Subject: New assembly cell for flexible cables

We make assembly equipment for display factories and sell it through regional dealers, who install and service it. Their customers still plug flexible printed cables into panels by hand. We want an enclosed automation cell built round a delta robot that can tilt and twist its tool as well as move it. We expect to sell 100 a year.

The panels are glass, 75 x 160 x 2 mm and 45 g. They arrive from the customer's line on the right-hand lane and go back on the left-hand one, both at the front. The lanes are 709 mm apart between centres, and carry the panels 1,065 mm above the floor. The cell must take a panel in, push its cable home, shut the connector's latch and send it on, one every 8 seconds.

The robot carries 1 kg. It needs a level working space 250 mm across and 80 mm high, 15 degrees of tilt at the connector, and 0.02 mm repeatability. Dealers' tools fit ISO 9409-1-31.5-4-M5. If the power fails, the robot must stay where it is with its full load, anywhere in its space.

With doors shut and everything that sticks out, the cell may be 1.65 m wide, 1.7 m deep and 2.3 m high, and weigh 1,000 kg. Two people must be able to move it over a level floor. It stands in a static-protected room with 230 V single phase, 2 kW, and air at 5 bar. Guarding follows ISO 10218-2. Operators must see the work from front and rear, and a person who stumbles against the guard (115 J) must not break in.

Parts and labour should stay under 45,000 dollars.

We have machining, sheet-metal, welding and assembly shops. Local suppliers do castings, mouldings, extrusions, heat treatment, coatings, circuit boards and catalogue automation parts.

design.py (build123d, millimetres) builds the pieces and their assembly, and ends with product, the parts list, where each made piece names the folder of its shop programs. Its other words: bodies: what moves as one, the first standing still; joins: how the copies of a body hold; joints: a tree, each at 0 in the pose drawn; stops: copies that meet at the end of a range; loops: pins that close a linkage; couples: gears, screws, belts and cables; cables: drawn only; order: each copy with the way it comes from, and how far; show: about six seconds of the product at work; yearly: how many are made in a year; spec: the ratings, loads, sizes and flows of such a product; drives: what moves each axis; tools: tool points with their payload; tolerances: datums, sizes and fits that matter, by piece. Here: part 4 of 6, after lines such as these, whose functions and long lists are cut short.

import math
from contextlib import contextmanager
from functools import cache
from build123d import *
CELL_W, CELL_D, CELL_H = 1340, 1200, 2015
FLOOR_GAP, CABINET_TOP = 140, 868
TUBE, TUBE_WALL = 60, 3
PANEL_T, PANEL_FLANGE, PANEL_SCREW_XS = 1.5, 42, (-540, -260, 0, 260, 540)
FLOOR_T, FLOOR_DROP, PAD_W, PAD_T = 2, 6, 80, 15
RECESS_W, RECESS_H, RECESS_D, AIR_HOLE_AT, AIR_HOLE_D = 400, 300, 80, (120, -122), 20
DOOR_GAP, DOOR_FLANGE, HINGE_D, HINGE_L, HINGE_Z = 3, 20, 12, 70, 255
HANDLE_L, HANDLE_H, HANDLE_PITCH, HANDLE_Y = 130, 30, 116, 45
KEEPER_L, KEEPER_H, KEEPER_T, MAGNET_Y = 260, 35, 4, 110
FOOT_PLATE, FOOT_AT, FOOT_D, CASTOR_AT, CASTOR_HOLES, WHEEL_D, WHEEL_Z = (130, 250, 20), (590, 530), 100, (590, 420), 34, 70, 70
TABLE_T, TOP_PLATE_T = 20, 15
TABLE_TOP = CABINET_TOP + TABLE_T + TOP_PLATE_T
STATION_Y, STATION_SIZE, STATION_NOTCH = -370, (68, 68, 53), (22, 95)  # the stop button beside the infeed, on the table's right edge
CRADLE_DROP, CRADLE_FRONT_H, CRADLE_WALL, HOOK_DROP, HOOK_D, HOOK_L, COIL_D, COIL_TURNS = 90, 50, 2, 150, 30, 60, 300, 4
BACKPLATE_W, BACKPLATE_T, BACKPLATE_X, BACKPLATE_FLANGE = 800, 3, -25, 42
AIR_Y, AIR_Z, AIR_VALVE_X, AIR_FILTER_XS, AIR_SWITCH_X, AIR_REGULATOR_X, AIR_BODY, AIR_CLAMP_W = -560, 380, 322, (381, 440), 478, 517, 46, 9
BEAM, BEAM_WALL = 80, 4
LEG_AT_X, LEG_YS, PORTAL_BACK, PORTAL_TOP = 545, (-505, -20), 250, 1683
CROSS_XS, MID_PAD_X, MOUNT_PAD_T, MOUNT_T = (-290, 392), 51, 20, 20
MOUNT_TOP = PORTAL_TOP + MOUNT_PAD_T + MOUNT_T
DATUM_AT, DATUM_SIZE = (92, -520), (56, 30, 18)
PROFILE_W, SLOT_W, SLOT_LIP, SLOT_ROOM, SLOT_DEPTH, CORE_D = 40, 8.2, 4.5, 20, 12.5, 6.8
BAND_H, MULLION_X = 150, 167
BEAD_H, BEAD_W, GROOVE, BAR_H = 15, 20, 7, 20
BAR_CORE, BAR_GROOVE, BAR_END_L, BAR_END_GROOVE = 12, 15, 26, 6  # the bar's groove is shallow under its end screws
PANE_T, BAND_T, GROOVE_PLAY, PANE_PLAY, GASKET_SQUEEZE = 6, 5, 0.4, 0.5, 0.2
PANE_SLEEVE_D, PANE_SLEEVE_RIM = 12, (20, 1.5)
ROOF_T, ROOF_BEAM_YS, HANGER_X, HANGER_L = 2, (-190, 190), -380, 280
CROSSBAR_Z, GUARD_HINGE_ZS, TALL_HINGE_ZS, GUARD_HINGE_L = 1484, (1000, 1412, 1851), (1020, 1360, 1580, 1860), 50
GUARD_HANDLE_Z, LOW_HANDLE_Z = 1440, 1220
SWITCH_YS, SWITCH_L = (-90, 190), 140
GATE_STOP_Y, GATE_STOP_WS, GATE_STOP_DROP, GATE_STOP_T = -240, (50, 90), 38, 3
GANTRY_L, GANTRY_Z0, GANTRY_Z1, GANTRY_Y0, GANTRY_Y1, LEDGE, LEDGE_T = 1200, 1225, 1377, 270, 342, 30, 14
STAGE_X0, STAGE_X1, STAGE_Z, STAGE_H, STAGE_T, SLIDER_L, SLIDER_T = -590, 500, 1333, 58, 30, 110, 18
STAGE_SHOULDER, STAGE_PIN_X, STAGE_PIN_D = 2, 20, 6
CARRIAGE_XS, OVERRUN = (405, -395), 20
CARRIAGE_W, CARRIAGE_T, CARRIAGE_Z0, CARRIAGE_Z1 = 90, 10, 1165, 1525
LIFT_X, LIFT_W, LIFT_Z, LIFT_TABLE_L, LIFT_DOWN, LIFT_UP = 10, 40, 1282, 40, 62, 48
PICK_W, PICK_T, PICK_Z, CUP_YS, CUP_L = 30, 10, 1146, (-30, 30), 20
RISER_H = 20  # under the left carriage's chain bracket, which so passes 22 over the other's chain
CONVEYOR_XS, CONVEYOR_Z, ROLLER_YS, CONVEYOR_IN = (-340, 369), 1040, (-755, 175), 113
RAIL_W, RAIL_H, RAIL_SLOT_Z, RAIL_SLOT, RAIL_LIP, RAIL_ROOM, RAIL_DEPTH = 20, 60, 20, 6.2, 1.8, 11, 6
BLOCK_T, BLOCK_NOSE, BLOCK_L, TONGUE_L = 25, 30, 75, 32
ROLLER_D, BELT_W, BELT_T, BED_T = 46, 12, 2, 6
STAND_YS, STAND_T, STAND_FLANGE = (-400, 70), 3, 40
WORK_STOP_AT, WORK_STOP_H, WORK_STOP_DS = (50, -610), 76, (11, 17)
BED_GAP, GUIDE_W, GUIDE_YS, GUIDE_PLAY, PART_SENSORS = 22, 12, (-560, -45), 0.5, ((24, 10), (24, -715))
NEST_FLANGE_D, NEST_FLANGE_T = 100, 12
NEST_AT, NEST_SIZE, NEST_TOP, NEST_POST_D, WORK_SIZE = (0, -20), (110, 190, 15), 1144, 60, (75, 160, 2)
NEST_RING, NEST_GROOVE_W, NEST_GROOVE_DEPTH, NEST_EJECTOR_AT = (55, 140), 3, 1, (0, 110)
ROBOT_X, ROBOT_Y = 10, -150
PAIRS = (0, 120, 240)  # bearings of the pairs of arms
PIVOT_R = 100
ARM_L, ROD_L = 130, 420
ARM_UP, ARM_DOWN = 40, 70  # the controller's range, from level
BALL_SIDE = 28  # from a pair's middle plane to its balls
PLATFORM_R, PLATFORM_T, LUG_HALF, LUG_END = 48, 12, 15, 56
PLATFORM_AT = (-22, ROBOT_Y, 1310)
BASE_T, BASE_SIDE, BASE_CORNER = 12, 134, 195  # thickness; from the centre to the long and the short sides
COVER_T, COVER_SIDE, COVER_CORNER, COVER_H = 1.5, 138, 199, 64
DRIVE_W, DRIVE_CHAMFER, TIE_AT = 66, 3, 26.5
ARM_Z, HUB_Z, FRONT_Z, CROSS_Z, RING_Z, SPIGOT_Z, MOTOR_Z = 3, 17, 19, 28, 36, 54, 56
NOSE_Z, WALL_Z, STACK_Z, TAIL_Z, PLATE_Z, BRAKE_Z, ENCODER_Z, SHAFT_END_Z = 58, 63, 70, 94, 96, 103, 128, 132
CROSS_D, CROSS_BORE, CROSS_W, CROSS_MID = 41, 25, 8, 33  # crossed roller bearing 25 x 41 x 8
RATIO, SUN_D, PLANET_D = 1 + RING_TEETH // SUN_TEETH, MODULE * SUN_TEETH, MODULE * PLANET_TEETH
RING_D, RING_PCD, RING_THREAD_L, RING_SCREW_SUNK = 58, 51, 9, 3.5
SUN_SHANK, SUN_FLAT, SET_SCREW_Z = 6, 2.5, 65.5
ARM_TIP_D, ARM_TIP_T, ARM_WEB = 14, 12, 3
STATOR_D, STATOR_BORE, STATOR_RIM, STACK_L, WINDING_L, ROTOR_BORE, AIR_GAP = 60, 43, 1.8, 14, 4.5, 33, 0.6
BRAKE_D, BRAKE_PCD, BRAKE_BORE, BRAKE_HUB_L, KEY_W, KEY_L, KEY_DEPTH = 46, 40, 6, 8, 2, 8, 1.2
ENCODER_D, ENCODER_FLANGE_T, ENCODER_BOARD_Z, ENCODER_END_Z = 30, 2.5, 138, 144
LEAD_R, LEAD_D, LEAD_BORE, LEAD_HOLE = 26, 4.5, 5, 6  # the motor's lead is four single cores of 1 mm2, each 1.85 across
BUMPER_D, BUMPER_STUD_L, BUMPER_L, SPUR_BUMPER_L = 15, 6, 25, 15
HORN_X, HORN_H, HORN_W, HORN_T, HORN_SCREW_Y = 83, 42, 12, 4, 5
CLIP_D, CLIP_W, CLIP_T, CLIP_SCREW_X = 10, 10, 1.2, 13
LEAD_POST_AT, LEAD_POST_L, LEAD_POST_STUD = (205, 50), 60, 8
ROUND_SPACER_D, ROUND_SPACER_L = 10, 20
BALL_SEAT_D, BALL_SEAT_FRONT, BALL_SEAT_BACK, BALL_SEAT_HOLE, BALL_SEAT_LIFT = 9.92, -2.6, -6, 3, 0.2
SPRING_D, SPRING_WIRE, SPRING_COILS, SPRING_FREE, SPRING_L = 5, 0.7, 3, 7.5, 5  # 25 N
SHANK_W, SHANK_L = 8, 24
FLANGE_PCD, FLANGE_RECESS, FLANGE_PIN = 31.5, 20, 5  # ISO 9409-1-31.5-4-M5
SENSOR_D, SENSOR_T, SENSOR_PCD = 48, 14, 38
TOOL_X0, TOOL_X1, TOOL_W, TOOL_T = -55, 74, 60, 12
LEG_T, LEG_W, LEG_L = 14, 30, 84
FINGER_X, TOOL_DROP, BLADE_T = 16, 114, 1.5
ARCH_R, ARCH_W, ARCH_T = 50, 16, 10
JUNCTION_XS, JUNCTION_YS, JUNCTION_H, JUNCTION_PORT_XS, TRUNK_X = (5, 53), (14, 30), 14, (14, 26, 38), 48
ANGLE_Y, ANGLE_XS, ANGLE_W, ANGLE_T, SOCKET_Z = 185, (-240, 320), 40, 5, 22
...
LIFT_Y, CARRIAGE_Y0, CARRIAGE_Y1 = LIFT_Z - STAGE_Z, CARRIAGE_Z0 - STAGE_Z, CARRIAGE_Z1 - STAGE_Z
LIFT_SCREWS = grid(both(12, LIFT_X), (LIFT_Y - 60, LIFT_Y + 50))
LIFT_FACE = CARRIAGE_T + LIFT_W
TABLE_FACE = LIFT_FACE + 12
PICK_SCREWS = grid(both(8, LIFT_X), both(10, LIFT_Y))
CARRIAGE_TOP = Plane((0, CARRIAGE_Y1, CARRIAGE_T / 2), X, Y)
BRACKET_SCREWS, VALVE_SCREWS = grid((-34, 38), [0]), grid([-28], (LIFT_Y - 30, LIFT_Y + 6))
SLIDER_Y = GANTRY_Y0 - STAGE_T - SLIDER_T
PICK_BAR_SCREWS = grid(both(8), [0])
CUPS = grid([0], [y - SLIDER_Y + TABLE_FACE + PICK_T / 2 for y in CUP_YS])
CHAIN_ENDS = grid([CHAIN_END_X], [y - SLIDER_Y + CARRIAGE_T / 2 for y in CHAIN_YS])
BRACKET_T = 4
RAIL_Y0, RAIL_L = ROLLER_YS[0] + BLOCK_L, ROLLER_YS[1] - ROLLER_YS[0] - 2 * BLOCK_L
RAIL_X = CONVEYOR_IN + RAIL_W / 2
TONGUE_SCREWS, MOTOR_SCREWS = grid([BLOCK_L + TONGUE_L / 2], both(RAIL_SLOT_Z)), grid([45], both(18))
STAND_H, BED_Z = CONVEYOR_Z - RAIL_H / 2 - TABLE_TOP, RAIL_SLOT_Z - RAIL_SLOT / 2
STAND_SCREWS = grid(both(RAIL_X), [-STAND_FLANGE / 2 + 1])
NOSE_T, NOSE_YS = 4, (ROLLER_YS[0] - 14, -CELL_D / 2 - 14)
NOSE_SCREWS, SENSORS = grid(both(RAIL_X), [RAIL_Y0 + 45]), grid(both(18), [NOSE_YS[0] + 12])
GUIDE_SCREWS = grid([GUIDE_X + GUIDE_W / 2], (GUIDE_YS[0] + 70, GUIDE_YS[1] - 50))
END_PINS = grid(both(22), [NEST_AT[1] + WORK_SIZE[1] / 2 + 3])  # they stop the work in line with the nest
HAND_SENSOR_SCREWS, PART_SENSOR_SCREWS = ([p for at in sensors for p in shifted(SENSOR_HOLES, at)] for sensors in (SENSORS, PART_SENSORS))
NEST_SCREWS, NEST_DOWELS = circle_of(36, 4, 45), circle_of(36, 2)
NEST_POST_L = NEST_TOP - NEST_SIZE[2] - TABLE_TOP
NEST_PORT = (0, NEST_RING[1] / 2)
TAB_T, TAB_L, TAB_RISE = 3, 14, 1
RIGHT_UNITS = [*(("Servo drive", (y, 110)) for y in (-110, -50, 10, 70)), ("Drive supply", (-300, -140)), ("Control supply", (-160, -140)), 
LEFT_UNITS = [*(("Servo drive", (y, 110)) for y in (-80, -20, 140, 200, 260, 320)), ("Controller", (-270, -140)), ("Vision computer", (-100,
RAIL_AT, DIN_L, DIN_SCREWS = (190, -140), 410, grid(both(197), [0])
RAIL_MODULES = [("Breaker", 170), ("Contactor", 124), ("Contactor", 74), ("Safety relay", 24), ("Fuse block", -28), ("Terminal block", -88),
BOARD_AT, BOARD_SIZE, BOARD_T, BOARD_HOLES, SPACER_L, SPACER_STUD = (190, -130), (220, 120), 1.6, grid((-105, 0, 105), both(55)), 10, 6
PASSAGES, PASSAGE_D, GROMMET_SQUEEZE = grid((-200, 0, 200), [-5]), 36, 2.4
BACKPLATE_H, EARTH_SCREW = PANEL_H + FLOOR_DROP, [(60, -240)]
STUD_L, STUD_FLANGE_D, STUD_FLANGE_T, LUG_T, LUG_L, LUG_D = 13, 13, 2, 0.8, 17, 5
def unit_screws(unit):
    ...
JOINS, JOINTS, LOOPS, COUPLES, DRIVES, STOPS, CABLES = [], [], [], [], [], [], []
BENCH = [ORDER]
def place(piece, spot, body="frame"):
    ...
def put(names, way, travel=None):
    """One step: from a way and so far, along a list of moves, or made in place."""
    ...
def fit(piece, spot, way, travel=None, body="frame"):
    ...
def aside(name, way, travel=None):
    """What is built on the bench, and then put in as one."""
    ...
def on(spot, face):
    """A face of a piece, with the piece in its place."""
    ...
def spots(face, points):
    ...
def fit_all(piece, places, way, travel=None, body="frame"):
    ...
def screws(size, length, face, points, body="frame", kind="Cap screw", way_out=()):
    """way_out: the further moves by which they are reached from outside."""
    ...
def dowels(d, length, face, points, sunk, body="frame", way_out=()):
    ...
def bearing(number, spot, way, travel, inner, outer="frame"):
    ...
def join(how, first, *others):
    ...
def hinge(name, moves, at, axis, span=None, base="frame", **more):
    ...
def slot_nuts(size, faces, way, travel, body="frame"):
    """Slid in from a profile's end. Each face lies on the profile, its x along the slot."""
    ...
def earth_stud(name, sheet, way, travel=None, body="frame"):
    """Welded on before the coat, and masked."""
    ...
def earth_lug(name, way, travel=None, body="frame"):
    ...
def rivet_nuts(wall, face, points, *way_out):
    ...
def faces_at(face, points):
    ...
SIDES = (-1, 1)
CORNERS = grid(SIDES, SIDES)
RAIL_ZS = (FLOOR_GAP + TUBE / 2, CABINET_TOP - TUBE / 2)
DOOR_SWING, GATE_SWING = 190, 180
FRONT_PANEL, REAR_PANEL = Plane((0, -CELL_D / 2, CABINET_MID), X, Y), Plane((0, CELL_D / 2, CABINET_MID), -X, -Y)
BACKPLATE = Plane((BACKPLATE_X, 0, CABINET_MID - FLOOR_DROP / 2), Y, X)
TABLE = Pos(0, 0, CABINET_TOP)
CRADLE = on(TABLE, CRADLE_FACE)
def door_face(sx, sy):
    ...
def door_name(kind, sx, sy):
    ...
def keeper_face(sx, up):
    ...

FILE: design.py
def weld_cabinet():
    """MIG in a jig; the doors are tacked to their hinges in place, and all is coated afterwards."""
    x, y = CELL_W / 2 - TUBE / 2, CELL_D / 2 - TUBE / 2
    posts = dict(zip(CORNERS, fit_all("Cabinet post", [Pos(sx * x, sy * y, CABINET_MID) for sx, sy in CORNERS], Z, 10)))
    long, side = {}, {}
    for s in SIDES:
        for up, z in zip(SIDES, RAIL_ZS):
            long[s, up] = fit("Long rail", Plane((0, s * y, z), X, Z * -up), Y * s, 70)
            side[s, up] = fit("Side rail", Plane((s * x, 0, z), X, Z * -up), X * s, 70)
            join("weld", long[s, up], posts[-1, s], posts[1, s])
            join("weld", side[s, up], posts[s, -1], posts[s, 1])
    for sx, sy in CORNERS:
        plate = fit("Foot plate", Plane((sx * FOOT_PLATE_AT.X, sy * FOOT_PLATE_AT.Y, FLOOR_GAP - FOOT_PLATE[2] / 2), X * sx, Z * sx * sy), -Z, 20)
        join("weld", plate, long[sy, -1], side[sx, -1])
    floor = fit("Cabinet floor", Pos(0, 0, FLOOR_GAP + TUBE - FLOOR_DROP - FLOOR_T), Z, 700)
    join("weld", floor, long[-1, -1], long[1, -1], side[-1, -1], side[1, -1])
    earth_stud("floor", floor, Z, 700)
    cross = fit("Cross rail", Pos(0, 0, RAIL_ZS[1]), Z, 70)
    join("weld", cross, long[-1, 1], long[1, 1])
    for (sx, sy), pad in zip(CORNERS, fit_all("Table pad", [Pos(*at, CABINET_TOP - PAD_T) for at in TABLE_SCREWS], Z, 20)):
        join("weld", pad, long[sy, 1], side[sx, 1])
    for sx, up in CORNERS:
        join("weld", fit("Door keeper", keeper_face(sx, up), X * sx, 30), side[sx, up])
    for sx, sy in CORNERS[::-1]:
        body, pin = door_name("door", sx, sy), Vector(sx * (CELL_W / 2 + HINGE_D / 2 + 0.5), sy * (INNER_D - DOOR_GAP) / 2, CABINET_MID)
        door = fit("Lock door" if sy < 0 else "Plain door", door_face(sx, sy), X * sx, 30, body)
        earth_stud(body, door, [X * -sx * 200, Z * CABINET_H], body=body)
        for z in both(HINGE_Z):
            at = Plane(pin + Z * z, Y * sy, Z * sx * sy)
            halves = put([place("Hinge pin", at), place("Hinge barrel", at, body)], X * sx, 10)
            join("weld", halves[0], posts[sx, sy])
            join("weld", halves[1], door)
        front = door_name("door", sx, -1)
        first = {f"{front} lock {k}": 90 for k in (1, 2)} | ({front: 90} if sy > 0 else {})
        hinge(body, body, pin, Z * sx * sy, [0, DOOR_SWING], holds_by=[f"Door magnet-{CORNERS.index((sx, sy)) + 1}", door], after=first)
    for (s, up), rail in long.items():
        rivet_nuts(rail, Plane((0, s * y, CABINET_MID + up * OPENING_H / 2), X, Z * -up), PANEL_SCREWS, Y * s * 60)
    for wall, face in ((floor, level(FLOOR_GAP + TUBE - FLOOR_DROP)), (cross, under(CABINET_TOP - TUBE))):
        rivet_nuts(wall, face, BACKPLATE_SCREWS, X * 250, Z * CABINET_H)
    earth_lug("floor", Z, 700)


def fit_door_parts():
    for sx, sy in CORNERS:
        body, face = door_name("door", sx, sy), door_face(sx, sy)
        keeper, inside = keeper_face(sx, 1), [X * -sx * 100, Z * CABINET_H]
        at = next(s for s in spots(keeper.offset(KEEPER_T), MAGNETS) if s.position.Y * sy > 0)
        fit("Door magnet", at, inside)
        fit("Thin nut M12", at * Pos(0, 0, -KEEPER_T - THIN_NUT[12][1]), inside)
        earth_lug(body, [X * -sx * 200, Z * CABINET_H], body=body)
        grip = on(face, Plane((HANDLE_Y - DOOR_MID, 0, 0), X, -Z))
        fit("Handle", grip, X * sx, 10, body)
        screws(6, 12, on(grip, under(-PANEL_T)), HANDLE_SCREWS, body, way_out=inside)
        for k, (x, y) in enumerate(LOCKS if sy < 0 else [], 1):
            at, lock, way = on(face, Plane((x, y, 0), X * math.copysign(1, y), Z)), f"{body} lock {k}", math.copysign(1, y)
            fit("Lock body", at, X * sx, 30, body)
            fit("Lock nut", at.offset(PANEL_T), inside, body=body)
            fit("Lock tongue", at, inside, body=lock)
            hinge(lock, lock, at.origin, at.z_dir * -way, [0, 90], body)


def fit_feet():
    for sx, sy in CORNERS:
        with aside(door_name("foot", sx, sy), -Z, 60):
            at = Pos(sx * FOOT_AT[0], sy * FOOT_AT[1], 0)
            fit("Levelling foot", at, Z, 10)
            fit("Thin nut M16", at * Pos(0, 0, CASTOR_TOP - THIN_NUT[16][1]), Z, 45)
        at = Pos(sx * CASTOR_AT[0], sy * CASTOR_AT[1], 0)
        put([place("Castor fork", at), place("Castor wheel", on(at, Plane((0, 0, WHEEL_Z), Y, X)))], -Z, 20)
        screws(6, 16, on(at, under(CASTOR_TOP - CASTOR_PLATE_T)), CASTOR_SCREWS)


def unit_face(side, at):
    """Where a unit stands on the right or the left of the backplate."""
    return on(BACKPLATE, Plane((*at, BACKPLATE_T * (side > 0)), X * side, Z * side))


def fit_backplate():
    with aside("backplate", [X * 200, Z * CABINET_H]):
        fit("Backplate", BACKPLATE, X, 10)
        fit_all("Backplate grommet", spots(BACKPLATE, PASSAGES), X, 10)
        for side, units in ((1, RIGHT_UNITS), (-1, LEFT_UNITS)):
            put([place(unit, unit_face(side, at)) for unit, at in units], X * side, 20)
            for unit, at in units:
                screws(4, 6, unit_face(side, at).offset(TAB_T), unit_screws(unit))
        rail = fit("DIN rail", unit_face(1, RAIL_AT), X, 10)
        join("clamp", rail, *put([place(module, unit_face(1, (RAIL_AT[0] + y, RAIL_AT[1]))) for module, y in RAIL_MODULES], Y, DIN_L))  # each also clips on and off from the front
        screws(4, 6, unit_face(1, RAIL_AT).offset(1), DIN_SCREWS)
        fit("Ring terminal", unit_face(1, EARTH_SCREW[0]), X, 10)
        screws(4, 6, unit_face(1, EARTH_SCREW[0]).offset(LUG_T), ORIGIN)
        board = unit_face(-1, BOARD_AT)
        fit_all("Board spacer", spots(board, BOARD_HOLES), -X, 8)
        fit("Output board", board.offset(SPACER_L), -X, 10)
        screws(3, 6, board.offset(SPACER_L + BOARD_T), BOARD_HOLES)
    for up in SIDES:
        screws(5, 16, Plane((0, 0, BACKPLATE.origin.Z + up * (BACKPLATE_H / 2 - BACKPLATE_T)), X, Z * -up), BACKPLATE_SCREWS, kind="Button screw", way_out=[X * 250, Z * CABINET_H])


AIR_LINE = Pos(0, AIR_Y, AIR_Z)
ELBOW_XS = (AIR_VALVE_X - AIR_BODY / 2, AIR_REGULATOR_X + AIR_BODY / 2 + 1)


def panel_socket(kind):
    """Where a socket stands on the outside of the rear panel."""
    return on(REAR_PANEL, Plane(PANEL_SOCKETS[kind], X, -Z))


def fit_panels():
    front, rear = ([Y * way * 130, X * 60, Z * CABINET_H] for way in (1, -1))
    with aside("front panel", -Y, 110):
        panel = fit("Front panel", FRONT_PANEL, -Y, 10)
        join("weld", panel, fit("Air recess", RECESS_AT, Y, 90))
        earth_stud("front panel", panel, Y, 100)
        earth_lug("front panel", Y, 100)
        fit_all("Lead grommet", spots(RECESS_AT, [SWITCH_LEAD_AT]), -Y, 90)
        fit_all("Air grommet", spots(RECESS_AT, [AIR_HOLE_AT]), -Y, 90)
        line = [("Air joiner", 0), ("Air valve", AIR_VALVE_X), *(("Air filter", x) for x in AIR_FILTER_XS), ("Air regulator", AIR_REGULATOR_X)]
        put([place(piece, AIR_LINE * Pos(x, 0, 0)) for piece, x in line] + [place("Air elbow", AIR_LINE * Pos(x, 0, 0) * Rot(0, 0, a)) for x, a in zip(ELBOW_XS, (180, 0))], -Y, 90)
        screws(5, 12, RECESS_AT.offset(PANEL_T + 4), AIR_SCREWS)
        fit_all("Nut M5", spots(on(RECESS_AT, under(0)), flipped(AIR_SCREWS)), Y, 10)
    screws(5, 12, Plane((0, (TUBE - CELL_D) / 2, CABINET_MID - PANEL_H / 2 + PANEL_T)), PANEL_SCREWS_RIGHT, kind="Button screw", way_out=[Y * -60])
    screws(5, 12, on(FRONT_PANEL, Plane(PANEL_FOOT.offset(-PANEL_T).origin, X, -Y)), PANEL_SCREWS_LEFT, kind="Button screw", way_out=front)
    screws(5, 12, on(FRONT_PANEL, Plane(PANEL_TOP.offset(-PANEL_T).origin, X, Y)), PANEL_SCREWS, kind="Button screw", way_out=front)
    outside = on(REAR_PANEL, under(0))
    with aside("rear panel", Y, 90):
        earth_stud("rear panel", fit("Rear panel", REAR_PANEL, Y, 10), -Y, 50)
        earth_lug("rear panel", -Y, 50)
        fit_all("Filter fan", spots(REAR_PANEL.offset(PANEL_T), FAN_ATS), -Y, 50)
        switch = spots(REAR_PANEL.offset(PANEL_T), [ISOLATOR_AT])[0]
        fit("Isolator", switch, -Y, 50)
        screws(4, 10, outside, flipped([p for at in FAN_ATS for p in shifted(FAN_HOLES, at)] + shifted(ISOLATOR_HOLES, ISOLATOR_AT)), kind="Button screw")
        fit("Isolator knob", switch, Y, 10)
        fit_all("Mains inlet", spots(REAR_PANEL, [INLET_AT]), Y, 30)
        screws(4, 8, REAR_PANEL.offset(PANEL_T), shifted(INLET_HOLES, INLET_AT), kind="Button screw")
        for kind in PANEL_SOCKETS:
            fit(f"{kind} receptacle", panel_socket(kind), Y, SOCKET_TAIL + 2)
            fit(f"{kind} socket nut", panel_socket(kind).offset(-PANEL_T - SOCKET_NUT_T), -Y, SOCKET_TAIL)
    for face in (PANEL_FOOT, PANEL_TOP):
        screws(5, 12, on(REAR_PANEL, Plane(face.offset(-PANEL_T).origin, X, -face.z_dir)), PANEL_SCREWS, kind="Button screw", way_out=rear)


def fit_cabinet():
    with aside("cabinet", Z, 200):
        weld_cabinet()
        fit_door_parts()
        fit_feet()
    fit_backplate()
    fit_panels()
    with aside("table", Z, 30):
        earth_stud("table", fit("Table", TABLE, Z, 10), -Z, 20)
        earth_lug("table", -Z, 20)
    fit("Top plate", Pos(0, 0, CABINET_TOP + TABLE_T), Z, 30)
    screws(10, 50, level(TABLE_TOP), TABLE_SCREWS, kind="Sunk screw")
    for piece, ways in (("Table grommet", MIDDLE_WAYS), ("Rear grommet", REAR_WAYS)):
        join("press", "Table-1", *fit_all(piece, spots(level(CABINET_TOP), ways), Z, 45))
    for piece, face, points in (("Stop station", STATION_FACE, STATION_SCREWS), ("Control station", CONSOLE_FACE, CONSOLE_SCREWS)):
        station = on(TABLE, face)
        fit(piece, station, X, 10)
        screws(5, 16, station.offset(5), points, way_out=[X * STATION_SIZE[2]])


def fit_pendant():
    cradle = fit("Pendant cradle", CRADLE, Y, 10)
    screws(5, 12, CRADLE.offset(CRADLE_WALL), CRADLE_SCREWS, kind="Button screw")
    join("rests", fit("Teach pendant", CRADLE, Z, CRADLE_FRONT_H + 10), cradle)
    fit("Pendant plug", panel_socket("Pendant").offset(PLUG_Z), Y, COUPLING_L + 2)
    fit("Network cap", panel_socket("Network").offset(PLUG_Z), Y, COUPLING_L + 2)


# ---- Portal


def fit_portal():
    mid = PORTAL_TOP - BEAM / 2
    with aside("portal", Z, 30):
        shoes = fit_all("Leg shoe", [Pos(*at, TABLE_TOP) for at in LEGS_AT], Z, 10)
        legs = put([place("Front leg" if at[1] == LEG_YS[0] else "Rear leg", Pos(*at, LEG_FOOT)) for at in LEGS_AT], Z, 10)
        sides = fit_all("Side beam", [Pos(x, LEG_YS[1], mid) for x in both(LEG_AT_X)], Z, 90)
        beams = fit_all("Long beam", [Pos(0, y, mid) for y in (LEG_YS[0], PORTAL_BACK - BEAM / 2)], Z, 90)
        crosses = fit_all("Cross beam", [Pos(x, PORTAL_MID, mid) for x in CROSS_XS], Z, 90)
        for shoe, leg in zip(shoes, legs):
            join("weld", shoe, leg)
        for k, s in enumerate(SIDES):
            join("weld", sides[k], legs[2 * k], legs[2 * k + 1], beams[1])
            join("weld", beams[0], legs[2 * k], crosses[k])
            join("weld", beams[1], crosses[k])
            join("weld", fit("Gusset", Plane((s * (LEG_AT_X - BEAM / 2), PORTAL_FRONT + 14, PORTAL_TOP - BEAM), X * -s, Y * -s), -Y, 30), legs[2 * k], beams[0])
            join("weld", fit("Tube cap", Pos(s * LEG_AT_X, LEG_YS[0], PORTAL_TOP), Z, 10), legs[2 * k])
            join("weld", fit("Tube cap", Plane((s * LEG_AT_X, PORTAL_BACK, mid), X, Y), Y, 10), sides[k])
            join("weld", fit("Corner pad", Pos(s * LEG_AT_X, PORTAL_BACK - BEAM / 2 - BEAM_WALL, PORTAL_TOP - BEAM), -Z, 10), sides[k])
            join("weld", fit("Long pad", Pos(CROSS_XS[k], PORTAL_MID, PORTAL_TOP), Z, 10), crosses[k], *beams)
            join("weld", fit("Short pad", Pos(MID_PAD_X, PORTAL_MID + PAD_SCREWS[2 * k][1], PORTAL_TOP), Z, 10), beams[k])
    screws(10, 45, level(LEG_FOOT), PORTAL_BOLTS)
    for beam, conduit in zip(sides, fit_all("Leg conduit", spots(level(PORTAL_TOP), LEG_WAYS), Z, PORTAL_TOP - CABINET_TOP + 20)):
        join("rests", conduit, beam)


NEST_UNDER, NEST_EJECTOR = Plane((*NEST_AT, TABLE_TOP + NEST_POST_L), -X, -Z), Plane((*NEST_EJECTOR_AT, TABLE_TOP))


def fit_nest():
    at = Pos(*NEST_AT, TABLE_TOP)
    join("press", "Top plate-1", *dowels(4, 12, Plane(at), NEST_FOOT_DOWELS, 6))
    post = fit("Nest post", at, Z, 20)
    screws(6, 25, on(at, level(NEST_FLANGE_T)), NEST_BOLTS)
    join("press", post, *dowels(4, 12, on(at, level(NEST_POST_L)), NEST_DOWELS, 6))
    nest = fit("Nest", at * Pos(0, 0, NEST_POST_L), Z, 10)
    floor = on(at, level(NEST_POST_L + NEST_SIZE[2] - WORK_SIZE[2]))
    screws(5, 16, floor.offset(-6), NEST_SCREWS)
    fit_all("Tube fitting", spots(NEST_UNDER, [NEST_PORT]), -Z, 8)
    fit("Vacuum ejector", NEST_EJECTOR, Z, 10)
    screws(3, 35, NEST_EJECTOR.offset(EJECTOR_SIZE[2]), EJECTOR_SCREWS)
    join("rests", fit("Display panel", floor, Z, 10), nest)


# ---- Conveyors


def fit_conveyor(k):
    at, inner = Pos(CONVEYOR_XS[k], 0, CONVEYOR_Z), -SIDES[k]
    driven, idler = f"conveyor {k + 1}", f"idler {k + 1}"
    blocks = {(s, end): on(at, Plane((s * CONVEYOR_IN, y, 0), Y * -end, X * s)) for s in SIDES for end, y in zip(SIDES, ROLLER_YS)}
    below = on(at, Plane((0, 0, -RAIL_H / 2), X, -Z))
    seats = [*NOSE_SCREWS, *(p for y in STAND_YS for p in shifted(STAND_SCREWS, (0, y)))]
    with aside(driven, [Z * 215, X * inner * 15, Y * -1000]):
        fit_all("Conveyor rail", [on(at, Plane((x, RAIL_Y0, 0), -X, Y)) for x in both(RAIL_X)], Z, 10)
        slot_nuts(5, [f for face in blocks.values() for f in faces_at(face.offset(RAIL_W), TONGUE_SCREWS)] + [Plane(s * Rot(0, 0, 90)) for s in spots(below, flipped(seats))], -Y, RAIL_L)
        bed, bed_top, bed_under = fit("Conveyor bed", at * Pos(0, 0, BED_Z), -Y, RAIL_L + 70), on(at, level(BED_Z + BED_T)), on(at, under(BED_Z))
        join("press", bed, *dowels(6, 12, bed_top, END_PINS, BED_T))
        for s in SIDES:
            fit("Side guide", bed_top.location * Pos(0, 0, BED_T / 2) * Rot(0, 90 - 90 * s, 0), Z, 10)
            screws(4, 12, bed_top.offset(BED_T), [(s * x, y) for x, y in GUIDE_SCREWS], kind="Button screw")
        fit_all("Part sensor", spots(on(at, level(BED_Z)), PART_SENSORS), -Z, 60)
        screws(3, 10, bed_under.offset(5), flipped(PART_SENSOR_SCREWS))
        fit_all("Work stop", spots(bed_top, [WORK_STOP_AT]), Z, 12)
        screws(6, 16, bed_under, flipped([WORK_STOP_AT]))
        rollers = {}
        for end, piece, body in ((-1, "Idler roller", idler), (1, "Drive roller", driven)):
            rollers[end] = fit(piece, blocks[inner, end].offset(-CONVEYOR_IN), Y * end, 30, body)
            for s in SIDES:
                join("press", rollers[end], bearing(6001, blocks[s, end], X * s, 52, body)[0])
                fit("Roller block", blocks[s, end], X * s, 52)
                screws(5, 10, blocks[s, end].offset(BLOCK_T), TONGUE_SCREWS, kind="Button screw")
        belt = fit("Conveyor belt", at, "wound")  # laid round both rollers and welded endless in place
        motor = put([place("Gear motor", blocks[inner, 1]), place("Motor sleeve", blocks[inner, 1], driven)], X * inner, 30)
        screws(5, 16, blocks[inner, 1].offset(BLOCK_T + 5), MOTOR_SCREWS)
        fit_all("Conveyor stand", [Pos(CONVEYOR_XS[k], y, TABLE_TOP) for y in STAND_YS], -Z, 10)
        screws(5, 8, below.offset(STAND_T), flipped(seats[2:]), kind="Button screw")
        fit("Nose plate", at * Pos(0, 0, -RAIL_H / 2), -Z, 10)
        screws(5, 8, below.offset(NOSE_T), flipped(NOSE_SCREWS), kind="Button screw")
        fit_all("Hand sensor", spots(on(at, level(-RAIL_H / 2 - NOSE_T)), SENSORS), -Z, 10)
        screws(3, 8, below.offset(NOSE_T + 5), flipped(HAND_SENSOR_SCREWS))
    screws(6, 16, level(TABLE_TOP + STAND_T), CONVEYOR_BOLTS[4 * k : 4 * k + 4], way_out=[Z * 250, Y * -800])
    for body, y in zip((idler, driven), ROLLER_YS):
        hinge(body, body, (CONVEYOR_XS[k], y, CONVEYOR_Z), -X)
    COUPLES.append({"follows": idler, "drive": driven, "between": [rollers[-1], rollers[1]], "belt": belt})
    DRIVES.append({"joint": driven, "by": motor, "rated": 2.7, "peak": 5, "speed": 660})


# ---- Gantry

CARRIAGE_RUN = CARRIAGE_XS[0] - CARRIAGE_XS[1] - SLIDER_L
LIFT_CLEAR = NEST_TOP + 16 - PICK_Z + CUP_L  # a lift is raised so far before its carriage crosses the nest
CARRIAGES = [Plane((x, SLIDER_Y, STAGE_Z), X, -Y) for x in CARRIAGE_XS]
PICK_BARS = [Pos(x + LIFT_X, SLIDER_Y - TABLE_FACE - PICK_T / 2, PICK_Z + PICK_T) for x in CARRIAGE_XS]

def fit_carriage(k, stage, sliders):
    at, bar, carriage, lift = CARRIAGES[k], PICK_BARS[k], f"carriage {k + 1}", f"lift {k + 1}"
    with aside(carriage, -Y, 30):
        fit("Carriage plate", at, Y, 10, carriage)
        slide = put([place("Lift body", at, carriage), place("Lift table", at, lift)], -Y, 10)
        screws(4, 16, on(at, under(0)), flipped(LIFT_SCREWS), carriage, "Sunk screw")
        fit("Pick valve", at, -Y, 10, carriage)
        screws(4, 20, at.offset(CARRIAGE_T + 12), VALVE_SCREWS, carriage)
        fit("Pick plate", at, -Y, 10, lift)
        screws(4, 16, at.offset(TABLE_FACE + PICK_T), PICK_SCREWS, lift, "Sunk screw")
        fit("Pick bar", bar, -Z, 10, lift)
        screws(4, 20, on(bar, under(-PICK_T)), PICK_BAR_SCREWS, lift, "Button screw")
        fit_all("Vacuum cup", spots(on(bar, level(-PICK_T)), CUPS), -Z, 10, lift)
        fit_all("Tube fitting", spots(on(bar, level(0)), CUPS), Z, 10, lift)
    screws(5, 20, at.offset(CARRIAGE_T), SLIDER_SCREWS, carriage, "Sunk screw")
    toward = SIDES[k]
    JOINTS.append({"name": carriage, "type": "slide", "on": "frame", "moves": carriage, "at": (CARRIAGE_XS[k], GANTRY_Y0 - STAGE_T, STAGE_Z), "axis": (toward, 0, 0), "range": [-OVERRUN, CARRIAGE_RUN], "after": {lift: LIFT_CLEAR}})
    JOINTS.append({"name": lift, "type": "slide", "on": carriage, "moves": lift, "at": tuple(at.from_local_coords((LIFT_X, LIFT_Y, LIFT_FACE))), "axis": (0, 0, 1), "range": [-LIFT_DOWN, LIFT_UP]})
    STOPS.extend({"joint": joint, "at": end, "between": pair} for joint, end, pair in ((carriage, -OVERRUN, [sliders[k], stage]), (carriage, CARRIAGE_RUN, sliders), (lift, -LIFT_DOWN, slide), (lift, LIFT_UP, slide)))
    DRIVES.append({"joint": carriage, "by": [stage, sliders[k]], "rated": 90, "peak": 270, "speed": 500})
    DRIVES.append({"joint": lift, "by": slide, "rated": 200, "peak": 600, "speed": 250, "brake": True})


def fit_gantry():
    t = POST_PLATE[2]
    for s in SIDES:
        with aside(f"gantry post {s}", Y, 120):
            post = fit("Gantry post", Plane((s * (GANTRY_L / 2 - POST_T), POST_Y, (TABLE_TOP + GANTRY_Z0) / 2), Y, X * s), X * s, 10)
            for up, z in ((-1, TABLE_TOP + t), (1, GANTRY_Z0 - t)):
                plate = fit("Post plate", Plane((s * GANTRY_L / 2, POST_Y, z), X * s, Z * up), Z * up, 10)
                join("weld", post, plate)
                join("weld", fit("Post gusset", Plane((s * (GANTRY_L / 2 - POST_T), POST_Y, z), X * -s, Y * -s * up), Y, 50), post, plate)
    behind = [Y * 100, Z * 400]
    join("press", "Top plate-1", *dowels(8, 24, level(TABLE_TOP + t), GANTRY_DOWELS, t + 10, way_out=behind))
    screws(10, 45, level(TABLE_TOP + t), GANTRY_BOLTS, way_out=behind)
    with aside("gantry", Y, 450):
        beam = fit("Gantry beam", Pos(), Y, 10)
        join("press", beam, *dowels(STAGE_PIN_D, 12, GANTRY_FACE, STAGE_PIN, 6))
        stage, *sliders = put([place("Stage base", GANTRY_FACE)] + [place("Stage slider", spot, f"carriage {k}") for k, spot in enumerate(spots(GANTRY_FACE, grid(CARRIAGE_XS, [0])), 1)], -Y, 40)
        covered = [p for p in STAGE_SCREWS if any(abs(p[0] - x) < SLIDER_L / 2 for x in CARRIAGE_XS)]
        screws(5, 30, GANTRY_FACE.offset(STAGE_T - 9), [p for p in STAGE_SCREWS if p not in covered])
        screws(5, 30, GANTRY_FACE.offset(STAGE_T - 9), covered)
        BENCH[-1][-1]["aside"] = {slider: (side * SLIDER_L, 0, 0) for slider, side in zip(sliders, SIDES)}
        bulkhead = Plane((BULKHEAD_AT[0], BULKHEAD_AT[1] - BULKHEAD_SIZE[2] / 2, GANTRY_Z1))
        fit("Bulkhead", bulkhead, Z, 10)
        screws(5, 10, bulkhead.offset(BULKHEAD_T), BULKHEAD_SCREWS, kind="Button screw")
        for k in (0, 1):
            fit_carriage(k, stage, sliders)
        fit_all("Chain anchor", spots(level(GANTRY_Z1), CHAIN_SCREWS), Z, 20)
        screws(5, 10, level(GANTRY_Z1 + 2), CHAIN_SCREWS, kind="Button screw")
        for k, at in enumerate(CARRIAGES):
            top, body = Plane(on(at, CARRIAGE_TOP).origin), f"carriage {k + 1}"
            anchor, seat = on(top, Plane(CHAIN_ENDS[k], X, -Z)), top.offset(k * RISER_H)
            if k:
                fit("Bracket riser", top, Z, 40, body)
            fit("Chain bracket", seat, Z, 40, body)
            screws(4, 35 if k else 12, seat.offset(BRACKET_T), BRACKET_SCREWS, body, "Cap screw" if k else "Button screw")
            if k:
                fit("Round spacer", anchor.offset(-RISER_H), -Z, 20, body)
            fit("Chain anchor", anchor, -Z, 20, body)
            screws(5, 30 if k else 8, anchor.offset(2), ORIGIN, body, "Button screw")
    join("press", beam, *dowels(8, 24, under(GANTRY_Z0 - t), flipped(GANTRY_DOWELS), t + 10, way_out=behind))
    screws(10, 30, under(GANTRY_Z0 - t), flipped(GANTRY_BOLTS), way_out=behind)


# ---- Guard

GUARD_X, GUARD_Y = CELL_W / 2 - HALF, CELL_D / 2 - HALF


def along_x(length, y, z, x=0, up=1):
    return Plane((x - length / 2, y, z), Y * up, X)


def along_y(length, x, z, y=0):
    return Plane((x, y - length / 2, z), -X, Y)


def upright(x, y, z):
    """The frame of a pane that stands across the cell."""
    return Plane((x, y, z), X, -Y)


def end_screws(member, length, body="frame", cores=ORIGIN, ends=(0, 1), screw=20):
    """Button heads stand off a member's ends by a slot's lip; they are tightened through the key holes."""
    for end in ends:
        screws(8, screw, on(member, level(length + SLOT_LIP) if end else under(-SLOT_LIP)), cores if end else flipped(cores), body, "Button screw")


def fit_bay(panel, bead, width, x, y):
    fit(bead, along_x(width, y, SILL_TOP, x), Z, 170)
    fit_all("Short bead", [Plane((x + s * width / 2, y, SILL_TOP + BEAD_H), Y * s, Z) for s in SIDES], Z, 170)
    return fit(panel, upright(x, y, SILL_TOP + INSET), Z, 170)


def fit_band():
    """The sills, and the band of panels through which the conveyors pass."""
    for sy in SIDES:
        with aside(f"sill {sy}", Z, 20):
            sill = along_x(GUARD_W, sy * GUARD_Y, TABLE_TOP + HALF)
            fit("Long sill", sill, Z, 10)
            for s in SIDES if sy < 0 else ():
                with aside(f"mullion {s}", X * s, BAY_W + 50):
                    fit("Mullion", Pos(s * MULLION_X, -GUARD_Y, SILL_TOP), Z, 10)
                    end_screws(Pos(s * MULLION_X, -GUARD_Y, SILL_TOP), BAND_H)
            end_screws(sill, GUARD_W)
    for sx in SIDES:
        sill = along_y(GUARD_D, sx * GUARD_X, TABLE_TOP + HALF)
        fit("Side sill", sill, Z, 20)
        end_screws(sill, GUARD_D)
    screws(6, 40, level(SILL_TOP - SLOT_DEPTH), SILL_BOLTS)
    bays = [("Left panel", "Bay bead", BAY_W, BAY_XS[0], -GUARD_Y), ("Band panel", "Middle bead", MID_BAY_W, 0, -GUARD_Y), ("Right panel", "Bay bead", BAY_W, BAY_XS[1], -GUARD_Y), ("Button panel", "Rear bead", GUARD_W, 0, GUARD_Y)]
    for bay in bays:
        fit_bay(*bay)
    for k in (0, 1):
        fit_conveyor(k)
    fit_gantry()
    for kind, points in (("Stop", BUTTONS), ("Push", PUSH_BUTTONS)):
        buttons = spots(Plane((0, GUARD_Y + BAND_T / 2, SILL_TOP + BAND_H / 2), -X, Y), points)
        fit_all(f"{kind} button", buttons, Y, 20)
        fit_all(f"{kind} contacts", buttons, -Y, 20)
    put([place(bead, along_x(width, y, BAND_TOP, x, -1)) for _, bead, width, x, y in bays], Z, 30)


def hinge_faces(sx, sy):
    pin = Vector(sx * (CELL_W / 2 + KNUCKLE_D / 2 + 1), sy * (GUARD_D - DOOR_GAP) / 2, 0)
    return [Plane(pin + Z * z, Y * sy, Z * sx * sy) for z in (TALL_HINGE_ZS if (sx, sy) == (-1, -1) else GUARD_HINGE_ZS)]


def leaf_seats(sx, sy, side):
    return [on(face, Plane((side * LEAF_SCREW, KNUCKLE_D / 2 + 1, 0), Z, -Y)) for face in hinge_faces(sx, sy)]


TRANSOMS = [Plane((0, sy * (GUARD_Y - HALF), CELL_H - HALF), X * sy, Y * -sy) for sy in SIDES]
EARTHING = Plane((-GUARD_X, -CELL_D / 2, TABLE_TOP + EARTH_SIZE[1] / 2 + 1), X, -Y)
SWITCHES = {(sx, sy): Plane((sx * GUARD_W / 2, y, POST_TOP + HALF), Y * -sx, X * -sx) for sx in SIDES for sy, y in zip(SIDES, SWITCH_YS)}
GATE_STOPS = {sx: Plane((sx * GUARD_W / 2, GATE_STOP_Y, POST_TOP + HALF), Y * -sx, X * -sx) for sx in SIDES}


def fit_guard():
    for sy in SIDES:
        y = sy * GUARD_Y
        rail = along_x(GUARD_W, y, BAND_TOP + HALF)
        fit("Band rail", rail, -X, GUARD_W + 10)
        end_screws(rail, GUARD_W)
        fit("Long bead", along_x(GUARD_W, y, WINDOW_Z0), -X, GUARD_W + 10)
        fit("Window pane", upright(0, y, WINDOW_Z0 + WINDOW_INSET), Z, 20)
        for s in SIDES:
            fit("Window bead", Plane((s * GUARD_W / 2, y, WINDOW_Z0 + BEAD_H), Y * s, Z), X * s, 20)
        fit("Window bar", along_x(GUARD_W, y, WINDOW_Z1), Z, 20)
        end_screws(along_x(GUARD_W, y, WINDOW_Z1), GUARD_W, cores=[(0, BAR_CORE)])
    for sx, sy in CORNERS:
        post = Pos(sx * GUARD_X, sy * GUARD_Y, TABLE_TOP)
        with aside(door_name("post", sx, sy), Z, POST_TOP - TABLE_TOP + 10):
            fit("Guard post", post, Z, 10)
            slot_nuts(6, leaf_seats(sx, sy, 1) + [Plane(s * Rot(0, 0, 90)) for s in spots(EARTHING, EARTH_SCREWS) if (sx, sy) == (-1, -1)], Z, POST_TOP - TABLE_TOP + 10)
        end_screws(post, POST_TOP - TABLE_TOP, ends=[1], screw=30)
    fit("Earthing point", EARTHING, -Y, 10)
    screws(6, 16, EARTHING.offset(5), EARTH_SCREWS)
    with aside("head", Y, CELL_D + 20):
        crossing = [*(("Top rail", y) for y in both(GUARD_Y)), *(("Roof beam", y) for y in ROOF_BEAM_YS)]
        put([place(piece, along_x(GUARD_W, y, CELL_H - HALF)) for piece, y in crossing], Z, 10)
        slot_nuts(6, faces_at(level(CELL_H), ROOF_SCREWS) + [face for transom in TRANSOMS for face in faces_at(transom, TRANSOM_SCREWS)], X, GUARD_W)
        for _, y in crossing:
            end_screws(along_x(GUARD_W, y, CELL_H - HALF), GUARD_W)
        for sx in SIDES:
            with aside(f"side head {sx}", -Y, CELL_D + 20):
                fit("Side head", along_y(HEAD_L, sx * GUARD_X, CELL_H - PROFILE_W), Z, 10)
                slot_nuts(6, [f for sy in SIDES for f in faces_at(SWITCHES[sx, sy], SWITCH_SCREWS)] + faces_at(GATE_STOPS[sx], GATE_STOP_SCREWS), Y, HEAD_L)
    for k, (sx, sy) in enumerate(CORNERS):
        join("press", fit("End cap", Plane((sx * GUARD_X, sy * HEAD_L / 2, CELL_H - PROFILE_W), X, Y * sy), Y * sy, 14), f"Side head-{k // 2 + 1}")
    hanger = Pos(HANGER_X, ROOF_BEAM_YS[1], CELL_H - PROFILE_W - HANGER_L)
    fit("Hanger post", hanger, [Y * 60, Z * 400])
    screws(8, 45, on(hanger, level(HANGER_L + PROFILE_W - SLOT_DEPTH)), ORIGIN)
    for transom in TRANSOMS:
        fit("Transom pane", transom, Z, TRANSOM_H + 10)
        fit_all("Pane sleeve", spots(transom, TRANSOM_SCREWS), [transom.z_dir * (PANE_T + 2), Z * 40])
        screws(6, 16, transom.offset(PANE_T + PANE_SLEEVE_RIM[1]), TRANSOM_SCREWS, kind="Button screw", way_out=[Z * 40])
    fit("Roof", level(CELL_H), Z, 10)
    screws(6, 12, level(CELL_H + ROOF_T), ROOF_SCREWS, kind="Button screw")
    for sx, sy in CORNERS:
        way_out = [X * -sx * 45, Z * -120, X * sx * 200]
        fit("Gate switch", SWITCHES[sx, sy], way_out)
        screws(6, 16, SWITCHES[sx, sy].offset(5), SWITCH_SCREWS, kind="Button screw", way_out=way_out)
        if sy < 0:
            fit("Gate stop", GATE_STOPS[sx], way_out)
            screws(6, 12, GATE_STOPS[sx].offset(GATE_STOP_T), GATE_STOP_SCREWS, kind="Button screw", way_out=way_out)
    for sx, sy in CORNERS:
        fit_gate(sx, sy)


def fit_gate(sx, sy):
    body, x, middle, barred = door_name("gate", sx, sy), sx * GUARD_X, sy * (GATE_W + DOOR_GAP) / 2, (sx, sy) == (-1, -1)
    rail_zs = [GATE_Z0 + HALF, *[CROSSBAR_Z] * barred, GATE_Z0 + GATE_H - HALF]
    stile_ys = (sy * (DOOR_GAP / 2 + HALF), sy * (DOOR_GAP / 2 + GATE_W - HALF))
    grip = Plane((sx * CELL_W / 2, stile_ys[0], LOW_HANDLE_Z if barred else GUARD_HANDLE_Z), Y * sx, X * sx)
    target = on(SWITCHES[sx, sy], Plane((0, -SWITCH_DROP, 0)))
    plate = Plane((sx * GUARD_W / 2, middle, SOCKET_PLATE_Z), Y * -sx, X * -sx)
    upright_seats = [Plane(s * Rot(0, 0, 90)) for s in spots(grip, HANDLE_SCREWS) + (spots(plate, SOCKET_PLATE_SCREWS) if barred else [])]
    with aside(body, X * sx, 60):
        fit("Gate rail", along_y(GATE_RAIL_L, x, rail_zs[0], middle), Z, 10, body)
        for light, low, high in zip(("Lower", "Upper") if barred else ("Tall",), rail_zs, rail_zs[1:]):
            with aside(f"{body} {light.lower()} pane", Z, 10):
                at = Plane((x, middle, (low + high) / 2), Y, X)
                fit(f"{light} pane", at, X, 10, body)
                fit(f"{light} gasket", at, "opened", body=body)  # a length of channel, pushed onto the pane's four edges
            fit("Gate rail", along_y(GATE_RAIL_L, x, high, middle), Z, 10, body)
        slot_nuts(6, [target], Y, GATE_RAIL_L, body)
        for z in rail_zs:
            end_screws(along_y(GATE_RAIL_L, x, z, middle), GATE_RAIL_L, body)
        fit_all("Gate stile", [Plane((x, y, GATE_Z0), Y, Z) for y in stile_ys], Z, GATE_H + 10, body)
        slot_nuts(6, leaf_seats(sx, sy, -1) + upright_seats, Z, GATE_H, body)
        fit("Gate handle", grip, X * sx, 10, body)
        screws(6, 16, grip.offset(6), HANDLE_SCREWS, body)
        keeper = fit("Switch target", target, X * -sx, 10, body)
        screws(6, 16, target.offset(TARGET_T), ORIGIN, body, "Sunk screw")
        if barred:
            fit("Socket plate", plate, X * -sx, 10, body)
            screws(6, 12, plate.offset(SOCKET_PLATE_T), SOCKET_PLATE_SCREWS, body, "Button screw")
    for face in hinge_faces(sx, sy):
        put([place("Post leaf", face), place("Gate leaf", face, body)], X * sx, 10)
    for side, owner in ((1, "frame"), (-1, body)):
        seats = leaf_seats(sx, sy, side)
        screws(6, 16, seats[0].offset(LEAF_T), [tuple(seats[0].to_local_coords(s.origin))[:2] for s in seats], owner, "Sunk screw")
    pin = hinge_faces(sx, sy)[1]
    hinge(body, body, pin.origin, pin.z_dir, [0, GATE_SWING], holds_by=[f"Gate switch-{CORNERS.index((sx, sy)) + 1}", keeper])


# ---- Robot

ROBOT = Pos(ROBOT_X, ROBOT_Y, MOUNT_TOP)
PIVOT_Z = MOUNT_TOP + BASE_T + DRIVE_W / 2
PLATFORM = Pos(PLATFORM_AT) * Pos(0, 0, -PLATFORM_T / 2)
TOOL = PLATFORM * Pos(0, 0, -SENSOR_T - TOOL_T)


class Leg:
    """One arm with its rod."""

    def __init__(self, number, platform=Pos(PLATFORM_AT)):
        self.number, self.bearing, self.side = number, PAIRS[(number - 1) // 2], (-1) ** number
        self.radial = Vector(*polar(1, self.bearing))
        self.along = Z.cross(self.radial)
        self.out = self.along * self.side
        self.pivot = Vector(ROBOT_X, ROBOT_Y, PIVOT_Z) + self.radial * PIVOT_R
        self.wrist = (platform * Pos(self.radial * PLATFORM_R + self.out * BALL_SIDE)).position
        span = self.wrist - self.pivot - self.out * BALL_SIDE
        forward, down = span.dot(self.radial), -span.Z
        self.angle = math.degrees(math.atan2(down, forward) - math.acos((span.length**2 + ARM_L**2 - ROD_L**2) / (2 * ARM_L * math.hypot(forward, down))))
        self.arm = self.radial * math.cos(math.radians(self.angle)) - Z * math.sin(math.radians(self.angle))
        self.elbow = self.pivot + self.out * BALL_SIDE + self.arm * ARM_L
        self.fixed, self.turning = Plane(self.pivot, Z, self.out), Plane(self.pivot, self.arm, self.out)
        self.inward = Plane(self.pivot, Z * -self.side, self.out)  # its y points to the robot's centre


LEGS = [Leg(n) for n in range(1, 7)]
MOTOR_TORQUE, MOTOR_PEAK, MOTOR_RPM, GEAR_YIELD = 0.7, 1.95, 3000, 0.94


def fit_drive(leg):
    """Comes out upward, with its arm, after the cover, two plugs, one ball stud and two screws that are reached through the mounting plate's slot."""
    at, turning, out, n = leg.fixed, leg.turning, leg.out, leg.number
    arm, rotor = f"arm {n}", f"rotor {n}"
    with aside(f"drive {n}", Z, 90):
        housing = fit("Gear housing", at, Z, 10)
        cross = put([place("Crossed roller inner", at.offset(CROSS_Z), arm), place("Crossed roller outer", at.offset(CROSS_Z))], out, 32)
        join("press", housing, *fit_all("Spring pin", spots(at.offset(SEAT_Z - 6), RING_DOWELS), out, 28))  # each spring pin's slit lies in the line of its load
        fit("Ring gear", at, out, 24)
        screws(3, 20, on(at, under(FRONT_Z + RING_SCREW_SUNK)), RING_SCREWS)
        join("press", housing, fit("Lip seal", at.offset(FRONT_Z), -out, 8))
        shaft = fit("Output shaft", turning, -out, 22, arm)
        join("press", shaft, cross[0], *dowels(3, 12, on(turning, under(HUB_Z)), HUB_PIN, 6, arm), fit("Spring pin", turning.location * Pos(*HUB_PIN[0], SEAT_Z - 7) * Rot(0, 0, 90), out, 9, arm))
        fit("Planet carrier", turning, out, 28, arm)
        with aside(f"arm set {n}", -out, 16):
            join("glue", fit("Arm", turning, Z, 10, arm), fit("Arm scale", turning, out, 6, arm))  # retaining compound
        BENCH[-1][-1]["put"].append(place("Arm reader", leg.inward))  # the reader lies between scale and spur, and goes on with them, on its setting shim
        screws(4, 35, on(turning, under(ARM_Z + 4.5)), HUB_SCREWS, arm)
        screws(3, 10, on(leg.inward, under(READER_Z + 3.5)), flipped(READER_SCREWS))
        with aside(f"motor {n}", out, 16):
            can = fit("Motor housing", at, Z, 10)
            nose = bearing(6801, at.offset(NOSE_Z), out, 42, rotor)
            stator = place("Stator", at.offset(STACK_Z))
            put([stator, place("Windings", at.offset(STACK_Z + STACK_L)), place("Windings", on(at, under(STACK_Z)))], out, 36)
            with aside(f"rotor set {n}", out, 54):
                spindle = fit("Rotor shaft", at, Z, 10, rotor)
                magnets = fit("Rotor", at.offset(STACK_Z), out, 66, rotor)
                sun = fit("Sun gear", at, -out, 14, rotor)
                fit("Set screw M3x4", on(at, Plane((SUN_FLAT + 4, 0, SET_SCREW_Z), Z, X)), Z, 20, rotor)
            tail = bearing(6800, at.offset(TAIL_Z), out, 42, rotor)
            fit("Wave washer", at.offset(TAIL_Z + BEARINGS[6800][2]), out, 42)
            plate = fit("End plate", at, out, 42)
            join("press", plate, fit("Lead sleeve", at.location * Pos(LEAD_R, 0, 0), out, 12))
            join("glue", can, stator)  # retaining compound
            join("glue", spindle, magnets, sun)
            join("press", spindle, nose[0], tail[0])
        screws(4, 55, at.offset(BRAKE_Z), TIES)
        fit("Key", at.location * Pos(BRAKE_BORE / 2 - KEY_DEPTH, 0, BRAKE_Z), Z, 6, rotor)
        put([place("Brake body", at.offset(BRAKE_Z)), place("Brake disc", at.offset(BRAKE_Z), rotor)], out, 34)
        fit("Encoder carrier", at, out, 8)
        screws(3, 35, at.offset(ENCODER_Z + ENCODER_FLANGE_T), BRAKE_SCREWS)
        fit("Encoder disc", at, out, 12, rotor)
        screws(3, 8, at.offset(SHAFT_END_Z + 2), ORIGIN, rotor)
        fit("Encoder board", at, out, 6)
        fit("Encoder cap", at, out, 6)
    # As on every robot of this kind, the controller moves the six arms only together, within what the ball joints allow; one arm alone has about 11 degrees each way.
    hinge(f"J{n}", arm, leg.pivot + out * (CROSS_Z + CROSS_W / 2), leg.along, [round(-ARM_UP - leg.angle, 1), round(ARM_DOWN - leg.angle, 1)])
    hinge(rotor, rotor, leg.pivot + out * (STACK_Z + STACK_L / 2), leg.along)
    COUPLES.append({"follows": rotor, "drive": f"J{n}", "ratio": RATIO, "between": [sun, f"Planet carrier-{n}"], "unit": True})
    DRIVES.append({"joint": f"J{n}", "by": [stator, magnets], "rated": round(MOTOR_TORQUE * RATIO * GEAR_YIELD, 1), "peak": round(MOTOR_PEAK * RATIO * GEAR_YIELD), "speed": MOTOR_RPM * 6 / RATIO, "brake": True})


def fit_rod(leg):
    n, rod = leg.number, f"rod {leg.number}"
    down = (leg.wrist - leg.elbow).normalized()
    mouth = -leg.out + down * leg.out.dot(down)
    with aside(f"rod set {n}", leg.out, 24):
        tube = fit("Rod tube", Plane(leg.elbow, mouth, down), Z, 10, rod)
        ends = ((leg.elbow, down, f"arm {n}"), (leg.wrist, -down, "platform"))
        for ball, way, _ in ends:
            join("weld", tube, fit("Rod spigot", Plane(ball, mouth, way), -way, 10, rod))  # laser seam
        for ball, way, body in ends:
            eye = Plane(ball, way, mouth)
            fit("Thin nut M5", Plane(ball + way * SHANK_L, mouth, way), -way, 14, rod)
            socket = fit("Socket", eye, -way, 12, rod)
            join("press", socket, fit("Liner", eye, -eye.z_dir, 18, rod))
            fit("Ball stud", Plane(ball, Z, -leg.out), [eye.z_dir * BALL_SEAT_BACK, leg.out * 34], body=body)
            fit("Ball seat", eye, -eye.z_dir, 14, rod)
            fit("Seat spring", eye.offset(BALL_SEAT_BACK - SPRING_L), -eye.z_dir, 10, rod)
            fit("Socket plug", eye, -eye.z_dir, 10, rod)
    swing = {"tilt": [-35, 35], "lean": [-35, 35], "turn": [-80, 80]}  # the rods swing freely about the studs; this is what the arms' range asks
    JOINTS.append({"name": f"elbow {n}", "type": "ball", "on": f"arm {n}", "moves": rod, "at": tuple(leg.elbow), "axis": tuple(leg.along), "range": swing})
    if n == 1:
        JOINTS.append({"name": "wrist", "type": "ball", "on": rod, "moves": "platform", "at": tuple(leg.wrist), "axis": tuple(leg.along), "range": swing})
    else:
        LOOPS.append({"between": [rod, "platform"], "type": "ball", "at": tuple(leg.wrist), "axis": tuple(leg.along)})


def fit_arms():
    fit("Mounting plate", Pos(0, 0, MOUNT_TOP), Z, 30)
    fit("Datum block", Pos(*DATUM_AT, MOUNT_TOP), Z, 10)
    screws(5, 25, Plane((*DATUM_AT, MOUNT_TOP + DATUM_SIZE[2] - 6)), DATUM_SCREWS)
    with aside("drives", Z, 160):
        base = fit("Robot base", ROBOT, Z, 10)
        join("press", base, *dowels(4, 12, on(ROBOT, level(BASE_T)), DRIVE_DOWELS, 6), *dowels(8, 20, on(ROBOT, under(0)), flipped(BASE_DOWELS), 10))
        for leg in LEGS:
            fit_drive(leg)
        screws(5, 16, on(ROBOT, under(5.5)), flipped(DRIVE_SCREWS))
    screws(10, 30, on(ROBOT, under(-MOUNT_T)), flipped(BASE_BOLTS))
    for leg in LEGS[::2]:
        at = Plane(leg.pivot, leg.radial, -leg.along)
        with aside(f"stops {leg.bearing}", -Z, 70):
            fit("Stop block", at, Z, 10)
            for piece, face in (("Bumper", on(at, BUMPER_FACE)), ("Spur bumper", on(at, SPUR_BUMPER_FACE))):
                fit_all(piece, spots(face, BUMPERS), face.z_dir, BUMPER_STUD_L + 2)
        screws(6, 40, on(at, STOP_BLOCK_FOOT), BUMPERS)
    fit_rod(LEGS[0])
    fit("Platform", PLATFORM, -LEGS[0].out, 14, "platform")
    for leg in LEGS[1:]:
        fit_rod(leg)
    cover = on(ROBOT, under(BASE_T + DRIVE_W + COVER_T))
    fit("Drive cover", cover, Z, 70)
    screws(4, 8, on(ROBOT, level(BASE_T + DRIVE_W + COVER_T)), COVER_SCREWS, kind="Button screw")


LEAD_LEG = LEGS[1]
HORN = LEAD_LEG.turning.offset(ARM_Z + ARM_TIP_T)
ARM_CLIP = on(HORN, Plane((HORN_X, -HORN_H, HORN_T + ROUND_SPACER_L)))
POST_CLIP = Plane((*LEAD_POST_AT, MOUNT_TOP + LEAD_POST_L))


def fit_lead_holders():
    arm, out = f"arm {LEAD_LEG.number}", LEAD_LEG.out
    fit("Lead horn", HORN, out, 10, arm)
    screws(4, 12, HORN.offset(HORN_T), HORN_SCREWS, arm, "Button screw")
    fit("Round spacer", ARM_CLIP.offset(-ROUND_SPACER_L), out, 10, arm)
    fit("Lead clip", ARM_CLIP, out, 10, arm)
    screws(5, 30, ARM_CLIP.offset(2 * CLIP_T), ORIGIN, arm, "Button screw")
    fit("Lead post", POST_CLIP.offset(-LEAD_POST_L), Z, LEAD_POST_STUD + 2)
    fit("Lead clip", POST_CLIP, Z, 10)
    screws(5, 10, POST_CLIP.offset(2 * CLIP_T), ORIGIN, kind="Button screw")

def fit_tool():
    body = "platform"
    fit("Vacuum ejector", PLATFORM * Pos(0, 0, PLATFORM_T), Z, 10, body)
    screws(3, 35, on(PLATFORM, level(PLATFORM_T + EJECTOR_SIZE[2])), EJECTOR_SCREWS, body)
    join("press", "Platform-1", *dowels(FLANGE_PIN, 12, on(PLATFORM, under(0)), FLANGE_DOWEL, 7, body))
    with aside("sensor set", -Z, 10):
        join("press", fit("Force sensor", TOOL, -Z, 10, body), *dowels(3, 12, on(TOOL, under(TOOL_T)), flipped(SENSOR_DOWELS[1:]), 6, body))
    screws(5, 16, on(TOOL, under(TOOL_T + 7)), FLANGE_SCREWS, body)
    top, below, foot, sole = (on(TOOL, face) for face in (level(TOOL_T), under(0), level(-LEG_L), under(-LEG_L - SOLE_T)))
    with aside("tool head", -Z, 20):
        plate = fit("Tool plate", TOOL, -Z, 10, body)
        join("press", plate, *dowels(3, 12, top, SENSOR_DOWELS[:1], 6, body), *dowels(3, 12, below, flipped(CAMERA_DOWELS[:1] + LEG_DOWELS), 7, body))
        fit("Light arch", TOOL, -Z, 10, body)
        screws(3, 16, top.offset(-3.5), ARCH_SCREWS, body)
        fit("Side light", TOOL, -Y, 10, body)
        screws(4, 16, on(TOOL, Plane(LIGHT_AT + Y * ARCH_T, X, Y)), ORIGIN, body)
    screws(4, 12, below.offset(-6), SENSOR_SCREWS, body)
    with aside("camera set", -Z, 10):
        join("press", fit("Camera", TOOL, -Z, 10, body), *dowels(3, 12, on(TOOL, level(0)), CAMERA_DOWELS[1:], 5, body))
    screws(3, 14, top.offset(-3.5), CAMERA_SCREWS, body, way_out=[Z * 3, Y * -150])
    fit("Tool junction", TOOL, -Z, 10, body)
    screws(3, 20, below.offset(JUNCTION_H), flipped(JUNCTION_SCREWS), body)
    fit_all("Elbow plug", spots(on(TOOL, JUNCTION_FACE), JUNCTION_PORTS), Y, 10, body)
    fit("Tool leg", TOOL, -Z, 10, body)
    screws(4, 16, top.offset(-4.5), LEG_SCREWS, body, way_out=[Z * 4, X * 150])
    with aside("finger set", -Z, 40):
        join("press", fit("Tool sole", TOOL, Z, 10, body), *dowels(3, 12, foot, LEG_DOWELS + HOLDER_DOWELS, 6, body))
        holder = fit("Finger holder", TOOL, Z, 10, body)
        screws(4, 16, sole.offset(-4.5), HOLDER_SCREWS, body)
        join("press", holder, *dowels(2, 8, on(TOOL, FINGER_FACE), FINGER_DOWELS[:1], 4, body))
        with aside("pinned finger", -X, 10):
            back = Plane(FINGER_FACE.origin, Y, X)
            join("press", fit("Suction finger", TOOL, -X, 10, body), *dowels(2, 8, on(TOOL, back), flipped(FINGER_DOWELS[1:]), 4, body))
        screws(3, 14, on(TOOL, FINGER_FACE.offset(8)), FINGER_SCREWS, body)
        fit("Tube fitting", on(TOOL, VACUUM_PORT), Y, 8, body)
    screws(4, 16, sole.offset(-4.5), LEG_SCREWS, body)
    fit("Latch blade", TOOL, -Z, 10, body)
    screws(3, 8, sole.offset(BLADE_T), BLADE_SCREWS, body)


ANGLE = Plane((0, ANGLE_Y, MOUNT_TOP))
SOCKET_FACE = on(ANGLE, ANGLE_FACE)


def fit_connectors():
    with aside("connector angle", Z, 20):
        fit("Connector angle", ANGLE, Z, 10)
        for kind, points in SOCKETS.items():
            fit_all(f"{kind} receptacle", spots(SOCKET_FACE, points.values()), -Y, SOCKET_TAIL + 2)
        fit_all("Air union", spots(SOCKET_FACE, [AIR_UNION]), -Y, SOCKET_TAIL + 2)
    screws(5, 16, ANGLE.offset(ANGLE_T), ANGLE_SCREWS)
    for kind, points in SOCKETS.items():
        fit_all(f"{kind} plug", spots(SOCKET_FACE.offset(PLUG_Z), points.values()), -Y, COUPLING_L + 2)


def fit_robot():
    """Built and calibrated on a stand, then lowered into the portal."""
    # Every screw, stud and plug that moves is set with thread lock, which the joins don't list
    with aside("robot", Z, 620):
        fit_arms()
        fit_lead_holders()
        fit_tool()
    screws(10, 35, level(MOUNT_TOP), MOUNT_SCREWS, kind="Sunk screw")
    fit_connectors()
